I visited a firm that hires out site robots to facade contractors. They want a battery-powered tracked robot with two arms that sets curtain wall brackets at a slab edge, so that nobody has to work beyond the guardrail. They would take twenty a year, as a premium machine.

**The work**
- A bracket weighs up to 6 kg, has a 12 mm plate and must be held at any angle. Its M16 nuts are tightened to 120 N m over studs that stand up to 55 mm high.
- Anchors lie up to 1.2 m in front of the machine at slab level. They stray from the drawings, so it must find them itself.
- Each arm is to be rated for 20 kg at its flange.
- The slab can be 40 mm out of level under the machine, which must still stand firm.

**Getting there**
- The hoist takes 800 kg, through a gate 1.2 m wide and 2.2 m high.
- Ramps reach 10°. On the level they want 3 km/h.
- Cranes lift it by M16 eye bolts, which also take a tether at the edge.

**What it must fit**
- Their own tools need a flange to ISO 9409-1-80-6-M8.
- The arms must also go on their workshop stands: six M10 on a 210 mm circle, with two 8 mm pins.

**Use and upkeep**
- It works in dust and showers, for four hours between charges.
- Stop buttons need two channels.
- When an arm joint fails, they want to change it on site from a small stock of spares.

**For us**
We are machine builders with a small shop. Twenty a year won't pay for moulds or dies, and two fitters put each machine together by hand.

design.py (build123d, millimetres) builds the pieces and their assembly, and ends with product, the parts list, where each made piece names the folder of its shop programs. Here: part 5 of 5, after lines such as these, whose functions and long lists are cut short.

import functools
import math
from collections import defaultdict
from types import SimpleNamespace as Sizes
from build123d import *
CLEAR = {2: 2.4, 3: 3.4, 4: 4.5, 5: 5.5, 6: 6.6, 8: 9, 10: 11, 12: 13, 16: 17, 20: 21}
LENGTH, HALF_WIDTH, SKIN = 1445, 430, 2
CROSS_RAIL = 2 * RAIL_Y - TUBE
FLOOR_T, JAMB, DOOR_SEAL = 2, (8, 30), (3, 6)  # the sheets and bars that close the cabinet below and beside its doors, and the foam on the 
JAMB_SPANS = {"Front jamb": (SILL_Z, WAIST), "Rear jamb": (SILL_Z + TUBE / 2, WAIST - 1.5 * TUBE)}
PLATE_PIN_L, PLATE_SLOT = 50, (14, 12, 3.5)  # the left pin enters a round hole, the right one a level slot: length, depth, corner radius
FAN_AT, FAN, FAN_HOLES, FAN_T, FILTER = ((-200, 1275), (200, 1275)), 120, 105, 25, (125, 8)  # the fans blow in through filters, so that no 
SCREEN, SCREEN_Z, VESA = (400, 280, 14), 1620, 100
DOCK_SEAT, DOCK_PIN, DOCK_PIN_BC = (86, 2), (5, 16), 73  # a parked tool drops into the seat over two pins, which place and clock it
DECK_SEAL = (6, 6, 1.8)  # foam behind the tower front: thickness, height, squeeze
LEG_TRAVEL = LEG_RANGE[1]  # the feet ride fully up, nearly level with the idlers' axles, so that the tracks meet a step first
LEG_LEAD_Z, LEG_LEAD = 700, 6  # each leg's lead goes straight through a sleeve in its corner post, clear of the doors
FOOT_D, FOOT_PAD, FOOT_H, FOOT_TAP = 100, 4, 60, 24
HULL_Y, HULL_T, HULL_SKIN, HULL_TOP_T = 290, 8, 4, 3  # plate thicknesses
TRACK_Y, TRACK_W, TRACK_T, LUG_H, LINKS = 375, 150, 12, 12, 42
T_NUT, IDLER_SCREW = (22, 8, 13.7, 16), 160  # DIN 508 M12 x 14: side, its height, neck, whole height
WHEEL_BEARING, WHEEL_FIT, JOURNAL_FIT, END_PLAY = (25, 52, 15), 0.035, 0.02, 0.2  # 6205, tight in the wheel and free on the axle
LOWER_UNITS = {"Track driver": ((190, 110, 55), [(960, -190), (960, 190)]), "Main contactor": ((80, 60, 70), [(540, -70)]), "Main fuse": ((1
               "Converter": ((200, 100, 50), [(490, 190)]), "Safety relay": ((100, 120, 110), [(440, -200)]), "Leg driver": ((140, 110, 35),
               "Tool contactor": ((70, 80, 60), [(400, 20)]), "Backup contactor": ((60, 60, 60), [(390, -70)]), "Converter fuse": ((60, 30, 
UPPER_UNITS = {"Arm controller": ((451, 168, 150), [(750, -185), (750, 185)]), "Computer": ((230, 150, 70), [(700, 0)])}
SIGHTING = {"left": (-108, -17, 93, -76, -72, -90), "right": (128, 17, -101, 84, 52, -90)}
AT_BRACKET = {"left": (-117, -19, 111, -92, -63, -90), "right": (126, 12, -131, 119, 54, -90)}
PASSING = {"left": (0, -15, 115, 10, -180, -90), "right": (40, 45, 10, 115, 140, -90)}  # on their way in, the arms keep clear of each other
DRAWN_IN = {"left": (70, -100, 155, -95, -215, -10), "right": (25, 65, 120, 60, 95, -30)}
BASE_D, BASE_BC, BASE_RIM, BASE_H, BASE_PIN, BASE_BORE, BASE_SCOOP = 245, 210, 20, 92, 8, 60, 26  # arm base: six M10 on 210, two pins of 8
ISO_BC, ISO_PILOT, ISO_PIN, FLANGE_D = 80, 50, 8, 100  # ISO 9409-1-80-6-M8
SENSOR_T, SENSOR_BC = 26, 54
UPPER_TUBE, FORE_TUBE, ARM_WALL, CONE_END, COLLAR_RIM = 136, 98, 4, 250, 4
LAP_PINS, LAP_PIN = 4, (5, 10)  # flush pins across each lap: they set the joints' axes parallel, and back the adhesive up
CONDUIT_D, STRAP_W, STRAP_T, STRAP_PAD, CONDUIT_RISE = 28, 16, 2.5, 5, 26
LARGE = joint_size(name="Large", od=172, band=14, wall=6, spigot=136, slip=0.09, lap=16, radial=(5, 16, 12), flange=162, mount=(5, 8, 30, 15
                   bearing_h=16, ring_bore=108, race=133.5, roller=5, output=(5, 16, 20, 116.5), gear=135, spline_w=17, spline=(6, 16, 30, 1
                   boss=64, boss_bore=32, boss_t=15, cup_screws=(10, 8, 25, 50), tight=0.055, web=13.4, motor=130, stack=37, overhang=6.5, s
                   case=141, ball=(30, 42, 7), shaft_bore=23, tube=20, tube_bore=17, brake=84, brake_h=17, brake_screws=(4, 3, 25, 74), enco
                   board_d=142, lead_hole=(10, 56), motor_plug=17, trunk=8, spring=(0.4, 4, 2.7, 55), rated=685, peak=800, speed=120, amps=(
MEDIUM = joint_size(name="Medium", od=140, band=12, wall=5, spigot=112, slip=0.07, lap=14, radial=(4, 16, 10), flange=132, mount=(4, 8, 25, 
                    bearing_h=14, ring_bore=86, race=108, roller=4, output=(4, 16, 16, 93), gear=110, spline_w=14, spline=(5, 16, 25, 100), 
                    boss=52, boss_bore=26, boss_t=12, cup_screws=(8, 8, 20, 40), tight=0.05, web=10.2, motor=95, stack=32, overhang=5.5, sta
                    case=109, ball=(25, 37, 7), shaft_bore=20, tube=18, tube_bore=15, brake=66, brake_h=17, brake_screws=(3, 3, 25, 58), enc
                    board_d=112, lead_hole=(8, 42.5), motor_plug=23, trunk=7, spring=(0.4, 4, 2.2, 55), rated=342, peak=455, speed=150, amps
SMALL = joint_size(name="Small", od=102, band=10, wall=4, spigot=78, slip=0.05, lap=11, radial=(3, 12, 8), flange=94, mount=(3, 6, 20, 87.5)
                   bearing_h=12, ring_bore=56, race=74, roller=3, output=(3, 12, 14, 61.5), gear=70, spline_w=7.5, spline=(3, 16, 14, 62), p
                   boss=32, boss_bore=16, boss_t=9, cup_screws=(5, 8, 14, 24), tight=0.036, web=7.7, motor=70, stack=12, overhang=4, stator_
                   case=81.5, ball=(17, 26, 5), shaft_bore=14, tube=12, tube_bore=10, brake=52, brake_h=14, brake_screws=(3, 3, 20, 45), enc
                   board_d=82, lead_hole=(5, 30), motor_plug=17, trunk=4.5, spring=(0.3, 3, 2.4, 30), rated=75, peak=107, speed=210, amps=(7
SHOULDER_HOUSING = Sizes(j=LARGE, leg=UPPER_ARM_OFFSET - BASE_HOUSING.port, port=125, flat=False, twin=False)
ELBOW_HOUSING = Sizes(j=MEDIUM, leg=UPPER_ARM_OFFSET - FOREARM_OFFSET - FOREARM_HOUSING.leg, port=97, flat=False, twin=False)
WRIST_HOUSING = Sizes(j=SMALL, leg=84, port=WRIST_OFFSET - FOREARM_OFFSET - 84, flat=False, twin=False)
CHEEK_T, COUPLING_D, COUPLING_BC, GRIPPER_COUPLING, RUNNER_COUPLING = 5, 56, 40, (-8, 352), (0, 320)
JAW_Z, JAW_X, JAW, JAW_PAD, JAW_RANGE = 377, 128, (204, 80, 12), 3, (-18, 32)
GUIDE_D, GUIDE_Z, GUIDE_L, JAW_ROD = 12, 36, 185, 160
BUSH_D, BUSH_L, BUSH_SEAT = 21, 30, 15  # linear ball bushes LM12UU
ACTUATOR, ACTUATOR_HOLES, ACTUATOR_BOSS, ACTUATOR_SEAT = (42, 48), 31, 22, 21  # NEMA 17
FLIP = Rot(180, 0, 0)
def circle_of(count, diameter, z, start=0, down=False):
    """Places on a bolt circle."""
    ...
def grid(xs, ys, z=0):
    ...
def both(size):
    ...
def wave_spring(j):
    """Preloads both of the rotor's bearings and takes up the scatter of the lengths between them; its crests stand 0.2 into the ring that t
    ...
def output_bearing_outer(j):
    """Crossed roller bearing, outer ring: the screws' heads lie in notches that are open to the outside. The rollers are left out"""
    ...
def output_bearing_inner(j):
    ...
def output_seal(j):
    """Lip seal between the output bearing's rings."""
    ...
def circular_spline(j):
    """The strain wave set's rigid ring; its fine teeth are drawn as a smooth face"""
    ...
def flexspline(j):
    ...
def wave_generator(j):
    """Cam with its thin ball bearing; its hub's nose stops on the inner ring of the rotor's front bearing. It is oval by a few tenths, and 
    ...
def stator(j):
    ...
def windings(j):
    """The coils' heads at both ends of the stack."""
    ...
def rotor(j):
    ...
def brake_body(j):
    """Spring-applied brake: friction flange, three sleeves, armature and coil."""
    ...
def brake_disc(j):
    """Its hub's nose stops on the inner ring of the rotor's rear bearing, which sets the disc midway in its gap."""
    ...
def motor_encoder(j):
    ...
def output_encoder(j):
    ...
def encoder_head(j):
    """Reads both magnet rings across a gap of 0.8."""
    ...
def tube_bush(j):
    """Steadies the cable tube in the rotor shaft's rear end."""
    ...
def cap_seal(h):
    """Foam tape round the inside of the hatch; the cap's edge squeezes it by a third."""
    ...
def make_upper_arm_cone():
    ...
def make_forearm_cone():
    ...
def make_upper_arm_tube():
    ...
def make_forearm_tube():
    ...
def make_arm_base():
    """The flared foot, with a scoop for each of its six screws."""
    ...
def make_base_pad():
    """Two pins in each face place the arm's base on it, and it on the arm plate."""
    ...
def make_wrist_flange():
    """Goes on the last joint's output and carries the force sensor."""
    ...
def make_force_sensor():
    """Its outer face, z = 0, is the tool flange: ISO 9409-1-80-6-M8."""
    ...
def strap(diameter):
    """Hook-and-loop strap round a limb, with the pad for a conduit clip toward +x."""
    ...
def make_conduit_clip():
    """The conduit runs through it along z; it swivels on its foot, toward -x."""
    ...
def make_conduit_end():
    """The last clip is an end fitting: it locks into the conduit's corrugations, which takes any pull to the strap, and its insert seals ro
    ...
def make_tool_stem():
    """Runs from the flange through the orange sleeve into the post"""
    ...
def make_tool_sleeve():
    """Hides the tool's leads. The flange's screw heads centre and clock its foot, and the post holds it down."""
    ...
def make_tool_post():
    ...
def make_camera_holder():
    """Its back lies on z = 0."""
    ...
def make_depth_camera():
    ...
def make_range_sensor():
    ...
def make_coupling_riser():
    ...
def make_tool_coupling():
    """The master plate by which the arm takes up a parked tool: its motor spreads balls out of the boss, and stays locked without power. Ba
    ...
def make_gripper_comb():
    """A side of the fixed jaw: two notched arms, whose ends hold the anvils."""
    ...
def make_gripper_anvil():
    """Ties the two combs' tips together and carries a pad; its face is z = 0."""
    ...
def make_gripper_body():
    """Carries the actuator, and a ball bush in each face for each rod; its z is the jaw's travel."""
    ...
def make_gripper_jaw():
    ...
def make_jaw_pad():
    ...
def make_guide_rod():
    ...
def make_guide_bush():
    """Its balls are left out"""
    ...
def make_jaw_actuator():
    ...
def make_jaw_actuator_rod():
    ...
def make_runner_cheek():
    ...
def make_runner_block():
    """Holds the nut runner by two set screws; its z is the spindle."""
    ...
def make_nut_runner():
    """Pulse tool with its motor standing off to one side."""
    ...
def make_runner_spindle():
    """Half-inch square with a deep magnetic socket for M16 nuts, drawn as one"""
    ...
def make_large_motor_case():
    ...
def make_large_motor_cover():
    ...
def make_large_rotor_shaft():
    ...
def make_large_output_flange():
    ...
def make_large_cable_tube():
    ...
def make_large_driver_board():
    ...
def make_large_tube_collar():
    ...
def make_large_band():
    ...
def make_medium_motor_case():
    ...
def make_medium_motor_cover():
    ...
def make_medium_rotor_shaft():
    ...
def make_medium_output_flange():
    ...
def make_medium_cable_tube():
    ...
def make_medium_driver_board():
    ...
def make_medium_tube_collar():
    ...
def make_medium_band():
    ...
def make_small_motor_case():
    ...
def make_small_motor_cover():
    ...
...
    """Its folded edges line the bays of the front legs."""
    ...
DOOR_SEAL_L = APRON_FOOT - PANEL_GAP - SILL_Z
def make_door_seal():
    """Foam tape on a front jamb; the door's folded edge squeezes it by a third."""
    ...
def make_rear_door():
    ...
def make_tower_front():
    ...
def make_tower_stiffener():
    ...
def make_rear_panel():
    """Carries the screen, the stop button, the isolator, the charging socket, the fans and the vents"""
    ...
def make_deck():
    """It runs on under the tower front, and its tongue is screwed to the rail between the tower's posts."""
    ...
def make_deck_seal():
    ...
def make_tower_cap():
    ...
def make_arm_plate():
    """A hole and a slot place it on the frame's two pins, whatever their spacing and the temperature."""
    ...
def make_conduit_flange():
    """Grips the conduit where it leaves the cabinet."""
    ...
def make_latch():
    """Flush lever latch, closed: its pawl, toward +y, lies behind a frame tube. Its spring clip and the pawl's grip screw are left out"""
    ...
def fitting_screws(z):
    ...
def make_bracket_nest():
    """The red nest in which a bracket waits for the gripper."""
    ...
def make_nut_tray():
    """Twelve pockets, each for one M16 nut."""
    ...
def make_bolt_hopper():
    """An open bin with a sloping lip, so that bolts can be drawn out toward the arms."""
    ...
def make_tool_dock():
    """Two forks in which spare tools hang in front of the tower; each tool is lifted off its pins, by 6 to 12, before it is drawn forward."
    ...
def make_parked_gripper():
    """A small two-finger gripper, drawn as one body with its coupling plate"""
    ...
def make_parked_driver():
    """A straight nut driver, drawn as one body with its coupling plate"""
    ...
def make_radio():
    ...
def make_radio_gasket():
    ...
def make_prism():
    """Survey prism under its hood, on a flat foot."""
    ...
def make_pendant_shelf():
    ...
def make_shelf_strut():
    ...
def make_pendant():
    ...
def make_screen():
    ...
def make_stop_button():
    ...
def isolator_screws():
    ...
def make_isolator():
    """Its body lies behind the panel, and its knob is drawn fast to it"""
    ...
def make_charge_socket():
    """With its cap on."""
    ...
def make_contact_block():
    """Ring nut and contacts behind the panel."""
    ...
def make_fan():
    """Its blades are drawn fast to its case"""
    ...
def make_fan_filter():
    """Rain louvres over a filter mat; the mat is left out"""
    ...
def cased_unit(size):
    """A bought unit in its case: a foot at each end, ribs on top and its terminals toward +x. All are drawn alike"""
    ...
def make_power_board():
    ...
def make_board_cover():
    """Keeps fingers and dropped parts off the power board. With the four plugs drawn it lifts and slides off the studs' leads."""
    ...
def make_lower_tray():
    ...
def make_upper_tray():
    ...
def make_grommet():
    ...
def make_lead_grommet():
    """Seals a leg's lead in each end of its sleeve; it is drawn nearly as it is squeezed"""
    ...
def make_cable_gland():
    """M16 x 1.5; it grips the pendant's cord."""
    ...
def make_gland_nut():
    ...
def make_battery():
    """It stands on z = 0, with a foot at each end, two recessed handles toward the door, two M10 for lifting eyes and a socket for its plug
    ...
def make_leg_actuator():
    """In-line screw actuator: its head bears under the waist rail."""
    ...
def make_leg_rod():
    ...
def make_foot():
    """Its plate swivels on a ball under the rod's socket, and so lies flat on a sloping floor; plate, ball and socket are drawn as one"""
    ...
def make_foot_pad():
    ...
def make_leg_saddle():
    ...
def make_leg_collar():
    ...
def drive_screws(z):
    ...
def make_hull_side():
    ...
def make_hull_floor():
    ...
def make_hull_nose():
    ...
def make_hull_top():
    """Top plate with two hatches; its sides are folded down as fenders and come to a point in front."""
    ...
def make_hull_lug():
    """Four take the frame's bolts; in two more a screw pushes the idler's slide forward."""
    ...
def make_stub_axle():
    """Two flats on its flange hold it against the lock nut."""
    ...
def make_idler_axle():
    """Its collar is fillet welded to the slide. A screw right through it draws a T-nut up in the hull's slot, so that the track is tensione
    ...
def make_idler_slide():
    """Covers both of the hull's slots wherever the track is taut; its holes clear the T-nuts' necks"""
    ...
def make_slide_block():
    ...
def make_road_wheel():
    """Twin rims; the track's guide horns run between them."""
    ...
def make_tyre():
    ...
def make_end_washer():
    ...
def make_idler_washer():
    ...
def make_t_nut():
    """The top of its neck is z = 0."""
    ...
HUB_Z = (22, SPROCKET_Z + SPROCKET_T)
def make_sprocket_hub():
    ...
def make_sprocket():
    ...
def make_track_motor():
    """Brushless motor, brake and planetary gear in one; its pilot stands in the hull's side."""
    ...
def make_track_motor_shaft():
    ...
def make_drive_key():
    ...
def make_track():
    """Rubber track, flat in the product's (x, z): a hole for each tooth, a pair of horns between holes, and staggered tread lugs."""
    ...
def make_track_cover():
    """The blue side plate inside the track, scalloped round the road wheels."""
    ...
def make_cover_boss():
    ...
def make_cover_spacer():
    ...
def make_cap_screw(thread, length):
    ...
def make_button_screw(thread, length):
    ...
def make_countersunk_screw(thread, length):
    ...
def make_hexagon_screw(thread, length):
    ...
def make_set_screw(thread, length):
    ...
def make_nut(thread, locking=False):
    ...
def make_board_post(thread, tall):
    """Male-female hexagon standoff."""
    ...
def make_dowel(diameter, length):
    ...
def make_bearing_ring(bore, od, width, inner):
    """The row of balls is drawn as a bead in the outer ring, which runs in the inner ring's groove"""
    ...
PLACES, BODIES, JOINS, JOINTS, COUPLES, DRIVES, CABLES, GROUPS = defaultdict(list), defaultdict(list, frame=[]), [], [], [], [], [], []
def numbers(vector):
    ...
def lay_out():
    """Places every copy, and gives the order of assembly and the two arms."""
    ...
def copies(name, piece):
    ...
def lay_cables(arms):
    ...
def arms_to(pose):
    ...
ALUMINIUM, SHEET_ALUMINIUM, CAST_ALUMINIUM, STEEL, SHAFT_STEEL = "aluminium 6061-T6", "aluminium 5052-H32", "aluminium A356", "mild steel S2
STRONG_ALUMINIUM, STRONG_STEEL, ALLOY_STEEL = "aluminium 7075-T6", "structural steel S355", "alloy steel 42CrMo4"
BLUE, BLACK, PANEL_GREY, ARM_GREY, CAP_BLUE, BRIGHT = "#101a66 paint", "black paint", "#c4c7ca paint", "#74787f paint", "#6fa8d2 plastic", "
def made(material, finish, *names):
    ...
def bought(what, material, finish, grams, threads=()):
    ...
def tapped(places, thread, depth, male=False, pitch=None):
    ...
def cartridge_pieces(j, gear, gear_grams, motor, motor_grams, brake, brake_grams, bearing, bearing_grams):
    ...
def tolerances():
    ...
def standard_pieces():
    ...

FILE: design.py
def all_pieces():
    track_motor = "planetary gear motor, brushless 48 V 1200 W, 32 to 1, with encoder and parking brake"
    leg = "electric linear actuator, in-line, self-locking, 24 V 90 W, 6000 N, 5 mm/s, stroke 250, with end switches, position sensor and load switch"
    jaw = "stepper linear actuator NEMA 17, captive, self-locking, 24 V 1.5 A, 400 N, stroke 50"
    runner = "pulse nut runner, brushless motor 24 V 400 W, 150 N m, 1/2 inch square with deep magnetic socket 24"
    stop = "latching mushroom stop switch for a 22 mm hole, 2 NC, 24 V 3 A"
    charge = "two-pole charging socket for a 22 mm hole, touch-proof, with cap, 60 V 40 A"
    barrel, ring_nut = tapped([Pos(0, 0, -0.5)], 22, 12.5, True, 1.5), tapped([Pos(0, 0, -SKIN)], 22, 12, pitch=1.5)
    return {
        **made(STRONG_STEEL, BLUE, "Hull side"),
        **made(STEEL, BLUE, "Hull floor", "Hull nose", "Hull top", "Hull lug", "Track cover"),
        **made(STEEL, BLACK, *SPANS, *JAMB_SPANS, "Cabinet floor", "Soffit", "Crush sleeve", "Lifting boss", "Battery bearer", "Pendant shelf", "Shelf strut"),
        **made(STRONG_STEEL, "blackened steel", "Sprocket"),
        **made(STRONG_STEEL, "zinc steel", "Idler slide", "Slide block"),
        **made(ALLOY_STEEL, "zinc steel", "Stub axle", "Idler axle"),
        **made(SHAFT_STEEL, "zinc steel", "Sprocket hub"),
        **made(SHAFT_STEEL, BLACK, "End washer", "Idler washer"),
        **made(STEEL, "zinc steel", "Lower tray", "Upper tray", "Leg collar"),
        **made(SHEET_ALUMINIUM, PANEL_GREY, "Upper front panel", "Upper rear panel", "Lower front panel", "Lower rear panel", "Apron", "Front door", "Rear door", "Tower front",
               "Rear panel", "Deck", "Tower cap"),
        **made(ALUMINIUM, BRIGHT, "Arm plate", "Base pad", "Arm base", "Upper arm cone", "Forearm cone", "Upper arm tube", "Forearm tube", "Wrist flange", "Tool stem", "Leg saddle",
               "Cover spacer", "Cover boss", "Tower stiffener"),
        **made(ALUMINIUM, BLACK, "Road wheel", "Tool post", "Gripper body", "Runner block", "Runner cheek", "Coupling riser", "Tool dock"),
        **made(STRONG_ALUMINIUM, "#8d908c paint", "Gripper comb"),
        **made(ALUMINIUM, "#8d908c paint", "Gripper jaw", "Gripper anvil"),
        **made(CAST_ALUMINIUM, ARM_GREY, "Base housing", "Shoulder housing", "Elbow housing", "Forearm housing", "Wrist housing", "Hand housing"),
        **made("PA12", CAP_BLUE, "Shoulder cap", "Elbow cap", "Wrist cap"),
        **made("PA12", "#85898f plastic", "Base lid", "Hand lid"),
        **made("PA12", "#f0561d plastic", "Tool sleeve"),
        **made("PA12", "light grey plastic", "Camera holder"),
        **made("PA12", "#c4161c plastic", "Bracket nest"),
        **made("PA12", "#1c9ad6 plastic", "Nut tray"),
        **made("PA12", "dark grey plastic", "Bolt hopper", "Board cover"),
        **made("rubber NR", "black rubber", "Tyre", "Foot pad", "Jaw pad"),
        **made("foam", "black foam", "Base lid gasket", "Hand lid gasket", "Radio gasket"),
        **made("FR4", "green", "Power board"),
        **cartridge_pieces(LARGE, 40, (850, 370, 625), 8.2, (1380, 335, 670), 8, (520, 65), 53, (635, 450)),
        **cartridge_pieces(MEDIUM, 32, (440, 210, 335), 4.1, (630, 150, 340), 4.5, (320, 44), 35, (370, 270)),
        **cartridge_pieces(SMALL, 20, (95, 67, 72), 0.9, (140, 48, 80), 1.2, (160, 22), 18, (190, 125)),
        **standard_pieces(),
        "Track": bought(f"rubber track belt {TRACK_W} x 61 x {LINKS}, steel cords", "rubber NR", "black rubber", 11000),
        "Track motor": bought(track_motor, "steel", BLACK, 11000, tapped(drive_screws(-HULL_T), 8, 16)),
        "Track motor shaft": bought(track_motor, "steel", "bright steel", 1000, tapped([Pos(0, 0, HUB_Z[1] - 1)], 10, 21)),
        "T-nut": bought("T-slot nut DIN 508 M12 x 14, class 10", "steel", "blackened steel", 35, tapped([Pos()], 12, T_NUT[3])),
        "Drive key": bought("parallel key DIN 6885 A 10 x 8 x 45", SHAFT_STEEL, "bright steel", 27),
        "Battery": bought("lithium iron phosphate battery 51.2 V 120 Ah, with protection, thermistor, 150 A fuse and two-pole plug", "steel", BLACK, 62000),
        "Leg actuator": bought(leg, "steel", BLACK, 3200),
        "Leg rod": bought(leg, "stainless steel 304", "chrome", 1100, tapped([Pos(0, 0, FOOT_H)], 16, 22, True)),
        "Foot": bought(f"levelling foot {FOOT_D} with ball joint, swivels 10 degrees each way, M16 socket, 10 kN", "steel", "zinc steel", 1000, tapped([Pos(0, 0, FOOT_H)], 16, FOOT_TAP)),
        "Deck seal": bought(f"self-adhesive closed-cell foam tape {DECK_SEAL[0]} x {DECK_SEAL[1]}, {CROSS_RAIL:.0f} long", "foam", "black foam", 4),
        "Door seal": bought(f"self-adhesive closed-cell foam tape {DOOR_SEAL[0]} x {DOOR_SEAL[1]}, {DOOR_SEAL_L:.0f} long", "foam", "black foam", 1),
        "Latch": bought("flush lever latch 40 x 86, clip-in", "zinc", "black plastic", 95),
        "Grommet": {**bought("rubber grommet for a 40 mm hole, 40 x 32, 4 mm panel", "rubber EPDM", "black rubber", 8), "flexible": True},
        "Lead grommet": bought(f"push-in rubber grommet for a bore of {CLEAR[10]} and a cord of {LEG_LEAD}", "rubber EPDM", "black rubber", 1),
        "Cable gland": bought("cable gland M16 x 1.5 for cords of 4 to 8", "PA6", "black plastic", 7, tapped([Pos()], 16, 8, True, 1.5)),
        "Gland nut": bought("gland nut M16 x 1.5, 22 across the flats", "PA6", "black plastic", 1.5, tapped([Pos(0, 0, -SKIN)], 16, 5, pitch=1.5)),
        "Conduit clip": bought(f"conduit clip {CONDUIT_D} on a swivel foot for a strap", "PA6", "black plastic", 10),
        "Conduit end": bought(f"end fitting with strain relief and three-hole insert for corrugated conduit of {CONDUIT_D}, on a swivel foot for a strap", "PA6", "black plastic", 18),
        "Conduit flange": bought(f"flanged fitting with strain relief for corrugated conduit of {CONDUIT_D}", "PA6", "black plastic", 28),
        "Arm controller": bought("arm controller, 48 V DC 1700 W, with safety board and brake resistor", "aluminium", "light grey paint", 4300),
        "Computer": bought("fanless computer 24 V 65 W, Ethernet, USB and CAN, with tilt sensor", "aluminium", BLACK, 2600),
        "Track driver": bought("brushless servo driver 48 V 30 A, 80 A peak, CAN, brake output, safe torque off", "aluminium", BLACK, 1100),
        "Leg driver": bought("four-channel DC motor driver 24 V 4 x 6 A, CAN, with switch inputs", "aluminium", BLACK, 400),
        "Main contactor": bought("DC contactor 80 V 150 A with precharge and mirror contact, coil 24 V", "PA6-GF30", "grey plastic", 600),
        "Main fuse": bought("twin fuse holder 80 V, with a main fuse of 125 A and a charging fuse of 40 A", "PA6-GF30", "grey plastic", 240),
        "Converter fuse": bought("bolt-down fuse holder 80 V with a fuse of 30 A", "PA6-GF30", "grey plastic", 70),
        "Tool contactor": bought("DC contactor 24 V 50 A with mirror contact and three fused outlets, coil 24 V", "PA6-GF30", "grey plastic", 380),
        "Backup contactor": bought("DC contactor 24 V 50 A with mirror contact, coil 24 V", "PA6-GF30", "grey plastic", 300),
        "Converter": bought("DC-DC converter 48 V to 24 V, 1000 W, with fused outlets", "aluminium", BRIGHT, 1200),
        "Safety relay": bought("configurable safety relay 24 V, 20 inputs and 8 outputs of two channels, category 3", "PA6", "yellow plastic", 620),
        "Fan": bought("axial fan 120 x 120 x 25, 24 V 3 W", "PBT-GF30", "black plastic", 150, tapped(grid(both(FAN_HOLES / 2), both(FAN_HOLES / 2)), 4, FAN_T)),
        "Fan filter": bought("louvred filter for a fan of 120, IP54", "ABS", "dark grey plastic", 55),
        "Stop button": bought(stop, "PA6", "red plastic", 28, barrel),
        "Stop button contacts": bought(stop, "PA6", "grey plastic", 32, ring_nut),
        "Isolator": bought("battery isolator switch, panel mounting, 60 V 250 A, two M8 studs", "PA6", "black plastic", 290, tapped(isolator_screws(), 4, 12)),
        "Charge socket": bought(charge, "PA6", "black plastic", 30, barrel),
        "Charge socket contacts": bought(charge, "PA6", "grey plastic", 45, ring_nut),
        "Screen": bought("touch screen 17 inch, 24 V 20 W, VESA 100", "aluminium", "dark grey paint", 2400, tapped([p * FLIP for p in grid(both(VESA / 2), both(VESA / 2))], 4, 9)),
        "Pendant": bought("teach pendant 12 inch with two-channel stop button and enabling switch, 24 V", "PC-ABS", "dark grey plastic", 1800),
        "Radio": bought("radio router with three aerials, 24 V 8 W", "ASA", "black plastic", 450, tapped([p * FLIP for p in fitting_screws(0)], 4, 10)),
        "Prism": bought("survey prism 62 with foot", "aluminium", "dark grey paint", 450),
        "Dock pin": bought("dowel pin {} m6 x {}, hardened stainless steel, ISO 8734".format(*DOCK_PIN), "stainless steel 420", "stainless steel", 2.5),
        "Parked gripper": bought("two-finger gripper 24 V, on the tool plate of the tool changer", "aluminium", BRIGHT, 2100),
        "Parked driver": bought("straight nut driver 24 V, on the tool plate of the tool changer", "PA6-GF30", "#7c1a26 plastic", 1600),
        "Force sensor": bought("six-axis force and torque sensor, 48 V with a 24 V outlet, flange ISO 9409-1-80-6-M8", "aluminium", BRIGHT, 480,
                               tapped(circle_of(6, ISO_BC, 0), 8, 12) + tapped(circle_of(6, SENSOR_BC, -SENSOR_T, down=True), 5, 10)),
        "Depth camera": bought("stereo depth camera 90 x 25 x 25, USB 5 V", "aluminium", BLACK, 75, tapped([p * FLIP for p in grid(both(22.5), [0])], 3, 6)),
        "Range sensor": bought("laser range sensor 24 V", "aluminium", BRIGHT, 45),
        "Tool coupling": bought(f"tool changer master plate {COUPLING_D}, electric lock 24 V 1 A, with spring contacts for 24 V 20 A and CAN", "steel", "#55534c paint", 320),
        "Guide rod": bought(f"hardened and ground guide shaft {GUIDE_D} g6 x {GUIDE_L}, one end tapped M6", "stainless steel 420", "stainless steel", 160, tapped([Pos()], 6, 17)),
        "Guide bush": bought(f"linear ball bush LM12UU, {GUIDE_D} x {BUSH_D} x {BUSH_L}, sealed", "bearing steel", "ground steel", 32),
        "Jaw actuator": bought(jaw, "steel", BLACK, 420, tapped(grid(both(ACTUATOR_HOLES / 2), both(ACTUATOR_HOLES / 2)), 3, 6)),
        "Jaw actuator rod": bought(jaw, "stainless steel 303", "stainless steel", 90, tapped([Pos()], 6, 17)),
        "Nut runner": bought(runner, "aluminium", "#d8401c plastic", 1700),
        "Runner spindle": bought(runner, "steel", "blackened steel", 480),
    }


if __name__ == "__main__":
    order, arms = lay_out()
    lay_cables(arms)
    assembly = Compound(children=[
        *copies("Hull side", make_hull_side()),  # Hull side
        *copies("Hull floor", make_hull_floor()),  # Hull floor
        *copies("Hull nose", make_hull_nose()),  # Hull nose
        *copies("Battery bearer", make_battery_bearer()),  # Battery bearer
        *copies("Hull top", make_hull_top()),  # Hull top
        *copies("Hull lug", make_hull_lug()),  # Hull lug
        *copies("Track motor", make_track_motor()),  # Track motor
        *copies("Track motor shaft", make_track_motor_shaft()),  # Track motor shaft

        *copies("Drive key", make_drive_key()),  # Drive key
        *copies("Sprocket hub", make_sprocket_hub()),  # Sprocket hub
        *copies("Sprocket", make_sprocket()),  # Sprocket
        *copies("End washer", make_end_washer()),  # End washer
        *copies("Stub axle", make_stub_axle()),  # Stub axle
        *copies("Idler axle", make_idler_axle()),  # Idler axle
        *copies("Idler slide", make_idler_slide()),  # Idler slide
        *copies("Slide block", make_slide_block()),  # Slide block
        *copies("Idler washer", make_idler_washer()),  # Idler washer
        *copies("T-nut", make_t_nut()),  # T-nut
        *copies("Road wheel", make_road_wheel()),  # Road wheel
        *copies("Tyre", make_tyre()),  # Tyre
        *copies("Track", make_track()),  # Track
        *copies("Cover spacer", make_cover_spacer()),  # Cover spacer
        *copies("Track cover", make_track_cover()),  # Track cover
        *copies("Cover boss", make_cover_boss()),  # Cover boss
        *copies("Sill", make_sill()),  # Sill
        *copies("Floor rail", make_floor_rail()),  # Floor rail
        *copies("Corner post", make_corner_post()),  # Corner post
        *copies("Cross rail", make_cross_rail()),  # Cross rail
        *copies("End rail", make_end_rail()),  # End rail
        *copies("Lower post", make_lower_post()),  # Lower post
        *copies("Waist rail", make_waist_rail()),  # Waist rail
        *copies("Stringer", make_stringer()),  # Stringer
        *copies("Front post", make_front_post()),  # Front post
        *copies("Upper post", make_upper_post()),  # Upper post
        *copies("Rear post", make_rear_post()),  # Rear post
        *copies("Deck rail", make_deck_rail()),  # Deck rail
        *copies("Deck bearer", make_deck_bearer()),  # Deck bearer
        *copies("Tower post", make_tower_post()),  # Tower post
        *copies("Tower rail", make_tower_rail()),  # Tower rail
        *copies("Front jamb", make_front_jamb()),  # Front jamb
        *copies("Rear jamb", make_rear_jamb()),  # Rear jamb
        *copies("Cabinet floor", make_cabinet_floor()),  # Cabinet floor
        *copies("Soffit", make_soffit()),  # Soffit
        *copies("Crush sleeve", make_crush_sleeve()),  # Crush sleeve
        *copies("Lifting boss", make_lifting_boss()),  # Lifting boss
        *copies("Leg saddle", make_leg_saddle()),  # Leg saddle
        *copies("Leg actuator", make_leg_actuator()),  # Leg actuator
        *copies("Leg rod", make_leg_rod()),  # Leg rod
        *copies("Leg collar", make_leg_collar()),  # Leg collar
        *copies("Foot", make_foot()),  # Foot
        *copies("Foot pad", make_foot_pad()),  # Foot pad
        *copies("Battery", make_battery()),  # Battery
        *copies("Lower tray", make_lower_tray()),  # Lower tray
        *copies("Grommet", make_grommet()),  # Grommet
        *copies("Lead grommet", make_lead_grommet()),  # Lead grommet
        *copies("Track driver", cased_unit(LOWER_UNITS["Track driver"][0])),  # Track driver
        *copies("Main contactor", cased_unit(LOWER_UNITS["Main contactor"][0])),  # Main contactor
        *copies("Main fuse", cased_unit(LOWER_UNITS["Main fuse"][0])),  # Main fuse
        *copies("Converter", cased_unit(LOWER_UNITS["Converter"][0])),  # Converter
        *copies("Safety relay", cased_unit(LOWER_UNITS["Safety relay"][0])),  # Safety relay
        *copies("Leg driver", cased_unit(LOWER_UNITS["Leg driver"][0])),  # Leg driver
        *copies("Tool contactor", cased_unit(LOWER_UNITS["Tool contactor"][0])),  # Tool contactor
        *copies("Backup contactor", cased_unit(LOWER_UNITS["Backup contactor"][0])),  # Backup contactor
        *copies("Converter fuse", cased_unit(LOWER_UNITS["Converter fuse"][0])),  # Converter fuse
        *copies("Power board", make_power_board()),  # Power board
        *copies("Board cover", make_board_cover()),  # Board cover
        *copies("Upper tray", make_upper_tray()),  # Upper tray
        *copies("Arm controller", cased_unit(UPPER_UNITS["Arm controller"][0])),  # Arm controller
        *copies("Computer", cased_unit(UPPER_UNITS["Computer"][0])),  # Computer
        *copies("Arm plate", make_arm_plate()),  # Arm plate
        *copies("Conduit flange", make_conduit_flange()),  # Conduit flange
        *copies("Apron", make_apron()),  # Apron
        *copies("Front door", make_front_door()),  # Front door
        *copies("Door seal", make_door_seal()),  # Door seal
        *copies("Latch", make_latch()),  # Latch
        *copies("Rear door", make_rear_door()),  # Rear door
        *copies("Upper front panel", make_upper_front_panel()),  # Upper front panel
        *copies("Upper rear panel", make_upper_rear_panel()),  # Upper rear panel
        *copies("Lower front panel", make_lower_front_panel()),  # Lower front panel
        *copies("Lower rear panel", make_lower_rear_panel()),  # Lower rear panel
        *copies("Rear panel", make_rear_panel()),  # Rear panel
        *copies("Cable gland", make_cable_gland()),  # Cable gland
        *copies("Gland nut", make_gland_nut()),  # Gland nut
        *copies("Screen", make_screen()),  # Screen
        *copies("Fan", make_fan()),  # Fan
        *copies("Fan filter", make_fan_filter()),  # Fan filter
        *copies("Stop button", make_stop_button()),  # Stop button
        *copies("Stop button contacts", make_contact_block()),  # Stop button contacts
        *copies("Isolator", make_isolator()),  # Isolator
        *copies("Charge socket", make_charge_socket()),  # Charge socket
        *copies("Charge socket contacts", make_contact_block()),  # Charge socket contacts
        *copies("Pendant shelf", make_pendant_shelf()),  # Pendant shelf
        *copies("Shelf strut", make_shelf_strut()),  # Shelf strut
        *copies("Pendant", make_pendant()),  # Pendant
        *copies("Deck", make_deck()),  # Deck
        *copies("Deck seal", make_deck_seal()),  # Deck seal
        *copies("Bracket nest", make_bracket_nest()),  # Bracket nest
        *copies("Nut tray", make_nut_tray()),  # Nut tray
        *copies("Bolt hopper", make_bolt_hopper()),  # Bolt hopper
        *copies("Tower front", make_tower_front()),  # Tower front
        *copies("Tower stiffener", make_tower_stiffener()),  # Tower stiffener
        *copies("Tower cap", make_tower_cap()),  # Tower cap
        *copies("Radio", make_radio()),  # Radio
        *copies("Radio gasket", make_radio_gasket()),  # Radio gasket
        *copies("Prism", make_prism()),  # Prism
        *copies("Tool dock", make_tool_dock()),  # Tool dock
        *copies("Dock pin", make_dowel(*DOCK_PIN)),  # Dock pin
        *copies("Parked gripper", make_parked_gripper()),  # Parked gripper
        *copies("Parked driver", make_parked_driver()),  # Parked driver
        *copies("Base pad", make_base_pad()),  # Base pad
        *copies("Arm base", make_arm_base()),  # Arm base
        *copies("Base housing", make_base_housing()),  # Base housing
        *copies("Large motor case", make_large_motor_case()),  # Large motor case
        *copies("Large stator", stator(LARGE)),  # Large stator
        *copies("Large windings", windings(LARGE)),  # Large windings
        *copies("Large rotor", rotor(LARGE)),  # Large rotor
        *copies("Large rotor shaft", make_large_rotor_shaft()),  # Large rotor shaft
        *copies("Large wave spring", wave_spring(LARGE)),  # Large wave spring
        *copies("Large motor cover", make_large_motor_cover()),  # Large motor cover
        *copies("Large brake", brake_body(LARGE)),  # Large brake
        *copies("Large brake disc", brake_disc(LARGE)),  # Large brake disc
        *copies("Large motor encoder ring", motor_encoder(LARGE)),  # Large motor encoder ring
        *copies("Large tube bush", tube_bush(LARGE)),  # Large tube bush
        *copies("Large circular spline", circular_spline(LARGE)),  # Large circular spline
        *copies("Large flexspline", flexspline(LARGE)),  # Large flexspline
        *copies("Large wave generator", wave_generator(LARGE)),  # Large wave generator
        *copies("Large output bearing outer ring", output_bearing_outer(LARGE)),  # Large output bearing outer ring
        *copies("Large output bearing inner ring", output_bearing_inner(LARGE)),  # Large output bearing inner ring
        *copies("Large output seal", output_seal(LARGE)),  # Large output seal
        *copies("Large output flange", make_large_output_flange()),  # Large output flange
        *copies("Large cable tube", make_large_cable_tube()),  # Large cable tube
        *copies("Large output encoder ring", output_encoder(LARGE)),  # Large output encoder ring
        *copies("Large encoder head", encoder_head(LARGE)),  # Large encoder head
        *copies("Large driver board", make_large_driver_board()),  # Large driver board
        *copies("Base lid gasket", make_base_lid_gasket()),  # Base lid gasket
        *copies("Base lid", make_base_lid()),  # Base lid
        *copies("Large band", make_large_band()),  # Large band
        *copies("Shoulder housing", make_shoulder_housing()),  # Shoulder housing
        *copies("Shoulder cap seal", cap_seal(SHOULDER_HOUSING)),  # Shoulder cap seal
        *copies("Shoulder cap", make_shoulder_cap()),  # Shoulder cap
        *copies("Upper arm cone", make_upper_arm_cone()),  # Upper arm cone
        *copies("Large tube collar", make_large_tube_collar()),  # Large tube collar
        *copies("Upper arm tube", make_upper_arm_tube()),  # Upper arm tube
        *copies("Medium tube collar", make_medium_tube_collar()),  # Medium tube collar
        *copies("Elbow housing", make_elbow_housing()),  # Elbow housing
        *copies("Medium motor case", make_medium_motor_case()),  # Medium motor case
        *copies("Medium stator", stator(MEDIUM)),  # Medium stator
        *copies("Medium windings", windings(MEDIUM)),  # Medium windings
        *copies("Medium rotor", rotor(MEDIUM)),  # Medium rotor
        *copies("Medium rotor shaft", make_medium_rotor_shaft()),  # Medium rotor shaft
        *copies("Medium wave spring", wave_spring(MEDIUM)),  # Medium wave spring
        *copies("Medium motor cover", make_medium_motor_cover()),  # Medium motor cover
        *copies("Medium brake", brake_body(MEDIUM)),  # Medium brake
        *copies("Medium brake disc", brake_disc(MEDIUM)),  # Medium brake disc
        *copies("Medium motor encoder ring", motor_encoder(MEDIUM)),  # Medium motor encoder ring
        *copies("Medium tube bush", tube_bush(MEDIUM)),  # Medium tube bush
        *copies("Medium circular spline", circular_spline(MEDIUM)),  # Medium circular spline
        *copies("Medium flexspline", flexspline(MEDIUM)),  # Medium flexspline
        *copies("Medium wave generator", wave_generator(MEDIUM)),  # Medium wave generator
        *copies("Medium output bearing outer ring", output_bearing_outer(MEDIUM)),  # Medium output bearing outer ring
        *copies("Medium output bearing inner ring", output_bearing_inner(MEDIUM)),  # Medium output bearing inner ring
        *copies("Medium output seal", output_seal(MEDIUM)),  # Medium output seal
        *copies("Medium output flange", make_medium_output_flange()),  # Medium output flange
        *copies("Medium cable tube", make_medium_cable_tube()),  # Medium cable tube
        *copies("Medium output encoder ring", output_encoder(MEDIUM)),  # Medium output encoder ring
        *copies("Medium encoder head", encoder_head(MEDIUM)),  # Medium encoder head
        *copies("Medium driver board", make_medium_driver_board()),  # Medium driver board
        *copies("Elbow cap seal", cap_seal(ELBOW_HOUSING)),  # Elbow cap seal
        *copies("Elbow cap", make_elbow_cap()),  # Elbow cap
        *copies("Medium band", make_medium_band()),  # Medium band
        *copies("Forearm housing", make_forearm_housing()),  # Forearm housing
        *copies("Forearm cone", make_forearm_cone()),  # Forearm cone
        *copies("Forearm tube", make_forearm_tube()),  # Forearm tube
        *copies("Small tube collar", make_small_tube_collar()),  # Small tube collar
        *copies("Wrist housing", make_wrist_housing()),  # Wrist housing
        *copies("Small motor case", make_small_motor_case()),  # Small motor case
        *copies("Small stator", stator(SMALL)),  # Small stator
        *copies("Small windings", windings(SMALL)),  # Small windings
        *copies("Small rotor", rotor(SMALL)),  # Small rotor
        *copies("Small rotor shaft", make_small_rotor_shaft()),  # Small rotor shaft
        *copies("Small wave spring", wave_spring(SMALL)),  # Small wave spring
        *copies("Small motor cover", make_small_motor_cover()),  # Small motor cover
        *copies("Small brake", brake_body(SMALL)),  # Small brake
        *copies("Small brake disc", brake_disc(SMALL)),  # Small brake disc
        *copies("Small motor encoder ring", motor_encoder(SMALL)),  # Small motor encoder ring
        *copies("Small tube bush", tube_bush(SMALL)),  # Small tube bush
        *copies("Small circular spline", circular_spline(SMALL)),  # Small circular spline
        *copies("Small flexspline", flexspline(SMALL)),  # Small flexspline
        *copies("Small wave generator", wave_generator(SMALL)),  # Small wave generator
        *copies("Small output bearing outer ring", output_bearing_outer(SMALL)),  # Small output bearing outer ring
        *copies("Small output bearing inner ring", output_bearing_inner(SMALL)),  # Small output bearing inner ring
        *copies("Small output seal", output_seal(SMALL)),  # Small output seal
        *copies("Small output flange", make_small_output_flange()),  # Small output flange
        *copies("Small cable tube", make_small_cable_tube()),  # Small cable tube
        *copies("Small output encoder ring", output_encoder(SMALL)),  # Small output encoder ring
        *copies("Small encoder head", encoder_head(SMALL)),  # Small encoder head
        *copies("Small driver board", make_small_driver_board()),  # Small driver board
        *copies("Wrist cap seal", cap_seal(WRIST_HOUSING)),  # Wrist cap seal
        *copies("Wrist cap", make_wrist_cap()),  # Wrist cap
        *copies("Small band", make_small_band()),  # Small band
        *copies("Hand housing", make_hand_housing()),  # Hand housing
        *copies("Hand lid gasket", make_hand_lid_gasket()),  # Hand lid gasket
        *copies("Hand lid", make_hand_lid()),  # Hand lid
        *copies("Wrist flange", make_wrist_flange()),  # Wrist flange
        *copies("Force sensor", make_force_sensor()),  # Force sensor
        *copies("Tool stem", make_tool_stem()),  # Tool stem
        *copies("Tool sleeve", make_tool_sleeve()),  # Tool sleeve
        *copies("Tool post", make_tool_post()),  # Tool post
        *copies("Range sensor", make_range_sensor()),  # Range sensor
        *copies("Camera holder", make_camera_holder()),  # Camera holder
        *copies("Depth camera", make_depth_camera()),  # Depth camera
        *copies("Gripper body", make_gripper_body()),  # Gripper body
        *copies("Guide bush", make_guide_bush()),  # Guide bush
        *copies("Jaw actuator", make_jaw_actuator()),  # Jaw actuator
        *copies("Jaw actuator rod", make_jaw_actuator_rod()),  # Jaw actuator rod
        *copies("Guide rod", make_guide_rod()),  # Guide rod
        *copies("Gripper jaw", make_gripper_jaw()),  # Gripper jaw
        *copies("Jaw pad", make_jaw_pad()),  # Jaw pad
        *copies("Gripper comb", make_gripper_comb()),  # Gripper comb
        *copies("Gripper anvil", make_gripper_anvil()),  # Gripper anvil
        *copies("Coupling riser", make_coupling_riser()),  # Coupling riser
        *copies("Tool coupling", make_tool_coupling()),  # Tool coupling
        *copies("Conduit strap 172", strap(LARGE.od)),  # Conduit strap 172
        *copies("Conduit clip", make_conduit_clip()),  # Conduit clip
        *copies("Conduit end", make_conduit_end()),  # Conduit end
        *copies("Conduit strap 136", strap(UPPER_TUBE)),  # Conduit strap 136
        *copies("Conduit strap 98", strap(FORE_TUBE)),  # Conduit strap 98
        *copies("Conduit strap 100", strap(FLANGE_D)),  # Conduit strap 100
        *copies("Runner block", make_runner_block()),  # Runner block
        *copies("Nut runner", make_nut_runner()),  # Nut runner
        *copies("Runner spindle", make_runner_spindle()),  # Runner spindle
        *copies("Runner cheek", make_runner_cheek()),  # Runner cheek
        *copies("Bearing 6205 inner ring", make_bearing_ring(*WHEEL_BEARING, inner=True)),  # Bearing 6205 inner ring
        *copies("Bearing 6205 outer ring", make_bearing_ring(*WHEEL_BEARING, inner=False)),  # Bearing 6205 outer ring
        *copies("Bearing 6803 inner ring", make_bearing_ring(*SMALL.ball, inner=True)),  # Bearing 6803 inner ring
        *copies("Bearing 6803 outer ring", make_bearing_ring(*SMALL.ball, inner=False)),  # Bearing 6803 outer ring
        *copies("Bearing 6805 inner ring", make_bearing_ring(*MEDIUM.ball, inner=True)),  # Bearing 6805 inner ring
        *copies("Bearing 6805 outer ring", make_bearing_ring(*MEDIUM.ball, inner=False)),  # Bearing 6805 outer ring
        *copies("Bearing 6806 inner ring", make_bearing_ring(*LARGE.ball, inner=True)),  # Bearing 6806 inner ring
        *copies("Bearing 6806 outer ring", make_bearing_ring(*LARGE.ball, inner=False)),  # Bearing 6806 outer ring
        *copies("Board post M3x30", make_board_post(3, 30)),  # Board post M3x30
        *copies("Board post M3x35", make_board_post(3, 35)),  # Board post M3x35
        *copies("Board post M4x12", make_board_post(4, 12)),  # Board post M4x12
        *copies("Button screw M4x8", make_button_screw(4, 8)),  # Button screw M4x8
        *copies("Button screw M4x12", make_button_screw(4, 12)),  # Button screw M4x12
        *copies("Button screw M4x20", make_button_screw(4, 20)),  # Button screw M4x20
        *copies("Cap screw M2x14", make_cap_screw(2, 14)),  # Cap screw M2x14
        *copies("Cap screw M3x8", make_cap_screw(3, 8)),  # Cap screw M3x8
        *copies("Cap screw M3x10", make_cap_screw(3, 10)),  # Cap screw M3x10
        *copies("Cap screw M3x14", make_cap_screw(3, 14)),  # Cap screw M3x14
        *copies("Cap screw M3x20", make_cap_screw(3, 20)),  # Cap screw M3x20
        *copies("Cap screw M3x25", make_cap_screw(3, 25)),  # Cap screw M3x25
        *copies("Cap screw M4x6", make_cap_screw(4, 6)),  # Cap screw M4x6
        *copies("Cap screw M4x8", make_cap_screw(4, 8)),  # Cap screw M4x8
        *copies("Cap screw M4x10", make_cap_screw(4, 10)),  # Cap screw M4x10
        *copies("Cap screw M4x12", make_cap_screw(4, 12)),  # Cap screw M4x12
        *copies("Cap screw M4x16", make_cap_screw(4, 16)),  # Cap screw M4x16
        *copies("Cap screw M4x20", make_cap_screw(4, 20)),  # Cap screw M4x20
        *copies("Cap screw M4x25", make_cap_screw(4, 25)),  # Cap screw M4x25
        *copies("Cap screw M4x40", make_cap_screw(4, 40)),  # Cap screw M4x40
        *copies("Cap screw M5x10", make_cap_screw(5, 10)),  # Cap screw M5x10
        *copies("Cap screw M5x14", make_cap_screw(5, 14)),  # Cap screw M5x14
        *copies("Cap screw M5x16", make_cap_screw(5, 16)),  # Cap screw M5x16
        *copies("Cap screw M5x20", make_cap_screw(5, 20)),  # Cap screw M5x20
        *copies("Cap screw M5x25", make_cap_screw(5, 25)),  # Cap screw M5x25
        *copies("Cap screw M5x30", make_cap_screw(5, 30)),  # Cap screw M5x30
        *copies("Cap screw M6x12", make_cap_screw(6, 12)),  # Cap screw M6x12
        *copies("Cap screw M6x25", make_cap_screw(6, 25)),  # Cap screw M6x25
        *copies("Cap screw M6x30", make_cap_screw(6, 30)),  # Cap screw M6x30
        *copies("Cap screw M8x16", make_cap_screw(8, 16)),  # Cap screw M8x16
        *copies("Cap screw M8x20", make_cap_screw(8, 20)),  # Cap screw M8x20
        *copies("Cap screw M8x25", make_cap_screw(8, 25)),  # Cap screw M8x25
        *copies("Cap screw M10x20", make_cap_screw(10, 20)),  # Cap screw M10x20
        *copies("Cap screw M10x25", make_cap_screw(10, 25)),  # Cap screw M10x25
        *copies("Cap screw M10x30", make_cap_screw(10, 30)),  # Cap screw M10x30
        *copies("Cap screw M10x55", make_cap_screw(10, 55)),  # Cap screw M10x55
        *copies("Cap screw M10x60", make_cap_screw(10, 60)),  # Cap screw M10x60
        *copies("Cap screw M10x75", make_cap_screw(10, 75)),  # Cap screw M10x75
        *copies("Cap screw M10x80", make_cap_screw(10, 80)),  # Cap screw M10x80
        *copies("Cap screw M10x110", make_cap_screw(10, 110)),  # Cap screw M10x110
        *copies("Cap screw M12x50", make_cap_screw(12, 50)),  # Cap screw M12x50
        *copies("Cap screw M12x160", make_cap_screw(12, 160)),  # Cap screw M12x160
        *copies("Countersunk screw M3x8", make_countersunk_screw(3, 8)),  # Countersunk screw M3x8
        *copies("Countersunk screw M4x10", make_countersunk_screw(4, 10)),  # Countersunk screw M4x10
        *copies("Countersunk screw M5x12", make_countersunk_screw(5, 12)),  # Countersunk screw M5x12
        *copies("Dowel pin 5x10", make_dowel(*LAP_PIN)),  # Dowel pin 5x10
        *copies("Dowel pin 8x20", make_dowel(8, 20)),  # Dowel pin 8x20
        *copies("Dowel pin 8x50", make_dowel(BASE_PIN, PLATE_PIN_L)),  # Dowel pin 8x50
        *copies("Hardened dowel 3x10", make_dowel(3, 10)),  # Hardened dowel 3x10
        *copies("Hardened dowel 4x12", make_dowel(4, 12)),  # Hardened dowel 4x12
        *copies("Hardened dowel 5x16", make_dowel(5, 16)),  # Hardened dowel 5x16
        *copies("Hexagon screw M10x130", make_hexagon_screw(10, 130)),  # Hexagon screw M10x130
        *copies("Lock nut M4", make_nut(4, locking=True)),  # Lock nut M4
        *copies("Lock nut M10", make_nut(10, locking=True)),  # Lock nut M10
        *copies("Lock nut M20", make_nut(20, locking=True)),  # Lock nut M20
        *copies("Nut M10", make_nut(10)),  # Nut M10
        *copies("Set screw M8x12", make_set_screw(8, 12)),  # Set screw M8x12
        *copies("Set screw M16x20", make_set_screw(16, 20)),  # Set screw M16x20
    ])

    product = {
        "name": "Tracked facade robot with two arms",
        "yearly": 20,
        "pieces": all_pieces(),
        "tolerances": tolerances(),
        "bodies": dict(BODIES),
        "joins": JOINS,
        "joints": JOINTS,
        "couples": COUPLES,
        "drives": DRIVES,
        # Load chart: N m in the worst pose     J1    J2    J3    J4    J5
        #   drive, rated                       685   685   342    75    75
        #   drive, peak                        800   800   455   107   107
        #   20 kg with the tool, for good      650   641   282    65    48
        #   20 kg and the tool, for a lift     758   748   338    78    58   at 250 mm/s at most, so that the stop ramp takes only 30 more
        # Further out the wrist sets the load: the jaws carry 14 kg with the tool hanging, and with it level 12 kg for a lift and 7 kg for good
        "tools": [{"on": arm.sensor, "at": numbers(arm.tool.position), "payload_kg": 20} for arm in arms.values()],
        # Rails
        #   51.2 V, 125 A   battery, with its own fuse > main fuse > isolator > main contactor > power board, on 25 mm2; the minus goes straight to the power board.
        #                   Its four outlets, fused at 40 A, feed two arm controllers and two track drivers, on 2 x 6 mm2 silicone; one pair draws at a time.
        #   58.4 V, 30 A    charging socket > its own 40 A fuse > battery, ahead of the isolator; the charger is outside.
        #   24 V, 40 A      converter, fed ahead of the contactor through its own 30 A fuse: computer, fans and safety relay.
        #   24 V, switched  converter > backup contactor > tool contactor > three fused outlets: leg driver, and each tool with its coupling through its conduit.
        #   48 V, 35 A      each arm controller > trunk (power and CAN) from driver board to driver board through the hollow joints; the controller limits it to 35 A.
        #                   The trunk is 2 x 4 mm2 as far as J3, whose board fuses the wrist's 2 x 1.5 mm2 at 15 A.
        #                   It is loose PTFE cores in a braided sleeve, which twist along the whole link; their crimps are threaded first, and then clicked into the plugs.
        #   12, 5, 3.3 V    made on each driver board, for its gate drivers, encoder head and controller.
        # Drivers and inputs
        #   J1 to J6        motor (orange lead; 34, 21 and 7 A rated, 40, 30 and 10 A peak, all r.m.s.), brake (red lead) and both encoders (grey lead): the joint's own driver board.
        #                   The encoder head counts whole turns without power, so a joint always knows how far its trunk is twisted.
        #                   Each phase's shunt has an amplifier of gain 50, which reads 66, 66 and 16 A each way. A thermistor reads the board's heat.
        #   Force sensor    the end of the trunk; it makes 24 V, and passes that and the bus on to the range sensor through the tool's stem.
        #   Tracks          motor (thick orange lead, 80 A peak), encoder and parking brake (thin lead): track driver; CAN from the computer.
        #   Legs            motor, position sensor, end switches and load switch (black lead, 4 A): one channel of the leg driver each; CAN from the computer.
        #   Jaw, spindle    their own drivers in the motor's case: 24 V and CAN through the conduit. Depth cameras: USB through the conduit.
        #   Couplings       a third lead from the conduit works the lock, and takes 24 V and CAN to the contacts for a parked tool.
        #   Screen, radio   supply and data from the computer, one cable each. Fans: converter.
        #   Stop buttons    the rear panel's (orange lead) and the pendant's (its cord), two channels each > safety relay; the cord's data pairs go on to the computer.
        #                   The relay drops the backup and the tool contactor at once, each from an output of its own; legs and jaw lock themselves.
        #                   It stops arms and tracks on a ramp through their safety inputs (orange leads), and drops the main contactor 0.5 s later; their brakes then close.
        #   Contactors      coil and mirror contact, one lead each to the safety relay, which doesn't reset while one of them has stuck.
        #   Interlock       the legs' load and end switches > leg driver > safety relay: the arms leave their travel pose only while all four feet bear,
        #                   and the tracks run only with the arms in it and all four legs fully up. They ramp at 0.19 g at most; 0.28 g would lift the rear.
        #                   It travels with empty jaws, and then tips forward at 15.5 degrees: the computer's tilt sensor softens the ramp on a slope, to 0.04 g at 12 degrees, and allows no more.
        #                   It slows the tracks to suit, to 0.2 m/s at 12 degrees, so that a stop's ramp ends before the brakes close.
        # The leads of a unit end together at its terminal strip; plugs, lugs and ties aren't drawn
        "cables": CABLES,
        "order": order,
        "show": [
            {"move": {**arms_to(SIGHTING), "jaw": JAW_RANGE[1]}, "seconds": 1.4},
            {"move": arms_to(AT_BRACKET), "seconds": 0.5},
            {"move": {"jaw": JAW_RANGE[0]}, "seconds": 0.4},
            {"move": {"spindle": 1080}, "seconds": 0.7, "steady": True},
            {"move": {**arms_to(PASSING), "jaw": 0}, "seconds": 1.5},
            {"move": arms_to(DRAWN_IN), "seconds": 1.2},
            {"move": {move["joint"]: LEG_TRAVEL for move in DRIVES if move["joint"].endswith("leg")}, "seconds": 0.7},
            {"move": {"left track": 360, "right track": 360}, "seconds": 1, "steady": True},
        ],
        "spec": {"grams": 680000, "volts": 51.2, "mates": [[f"Arm base-{k}", f"PCD {BASE_BC}"] for k in (1, 2)]},
    }
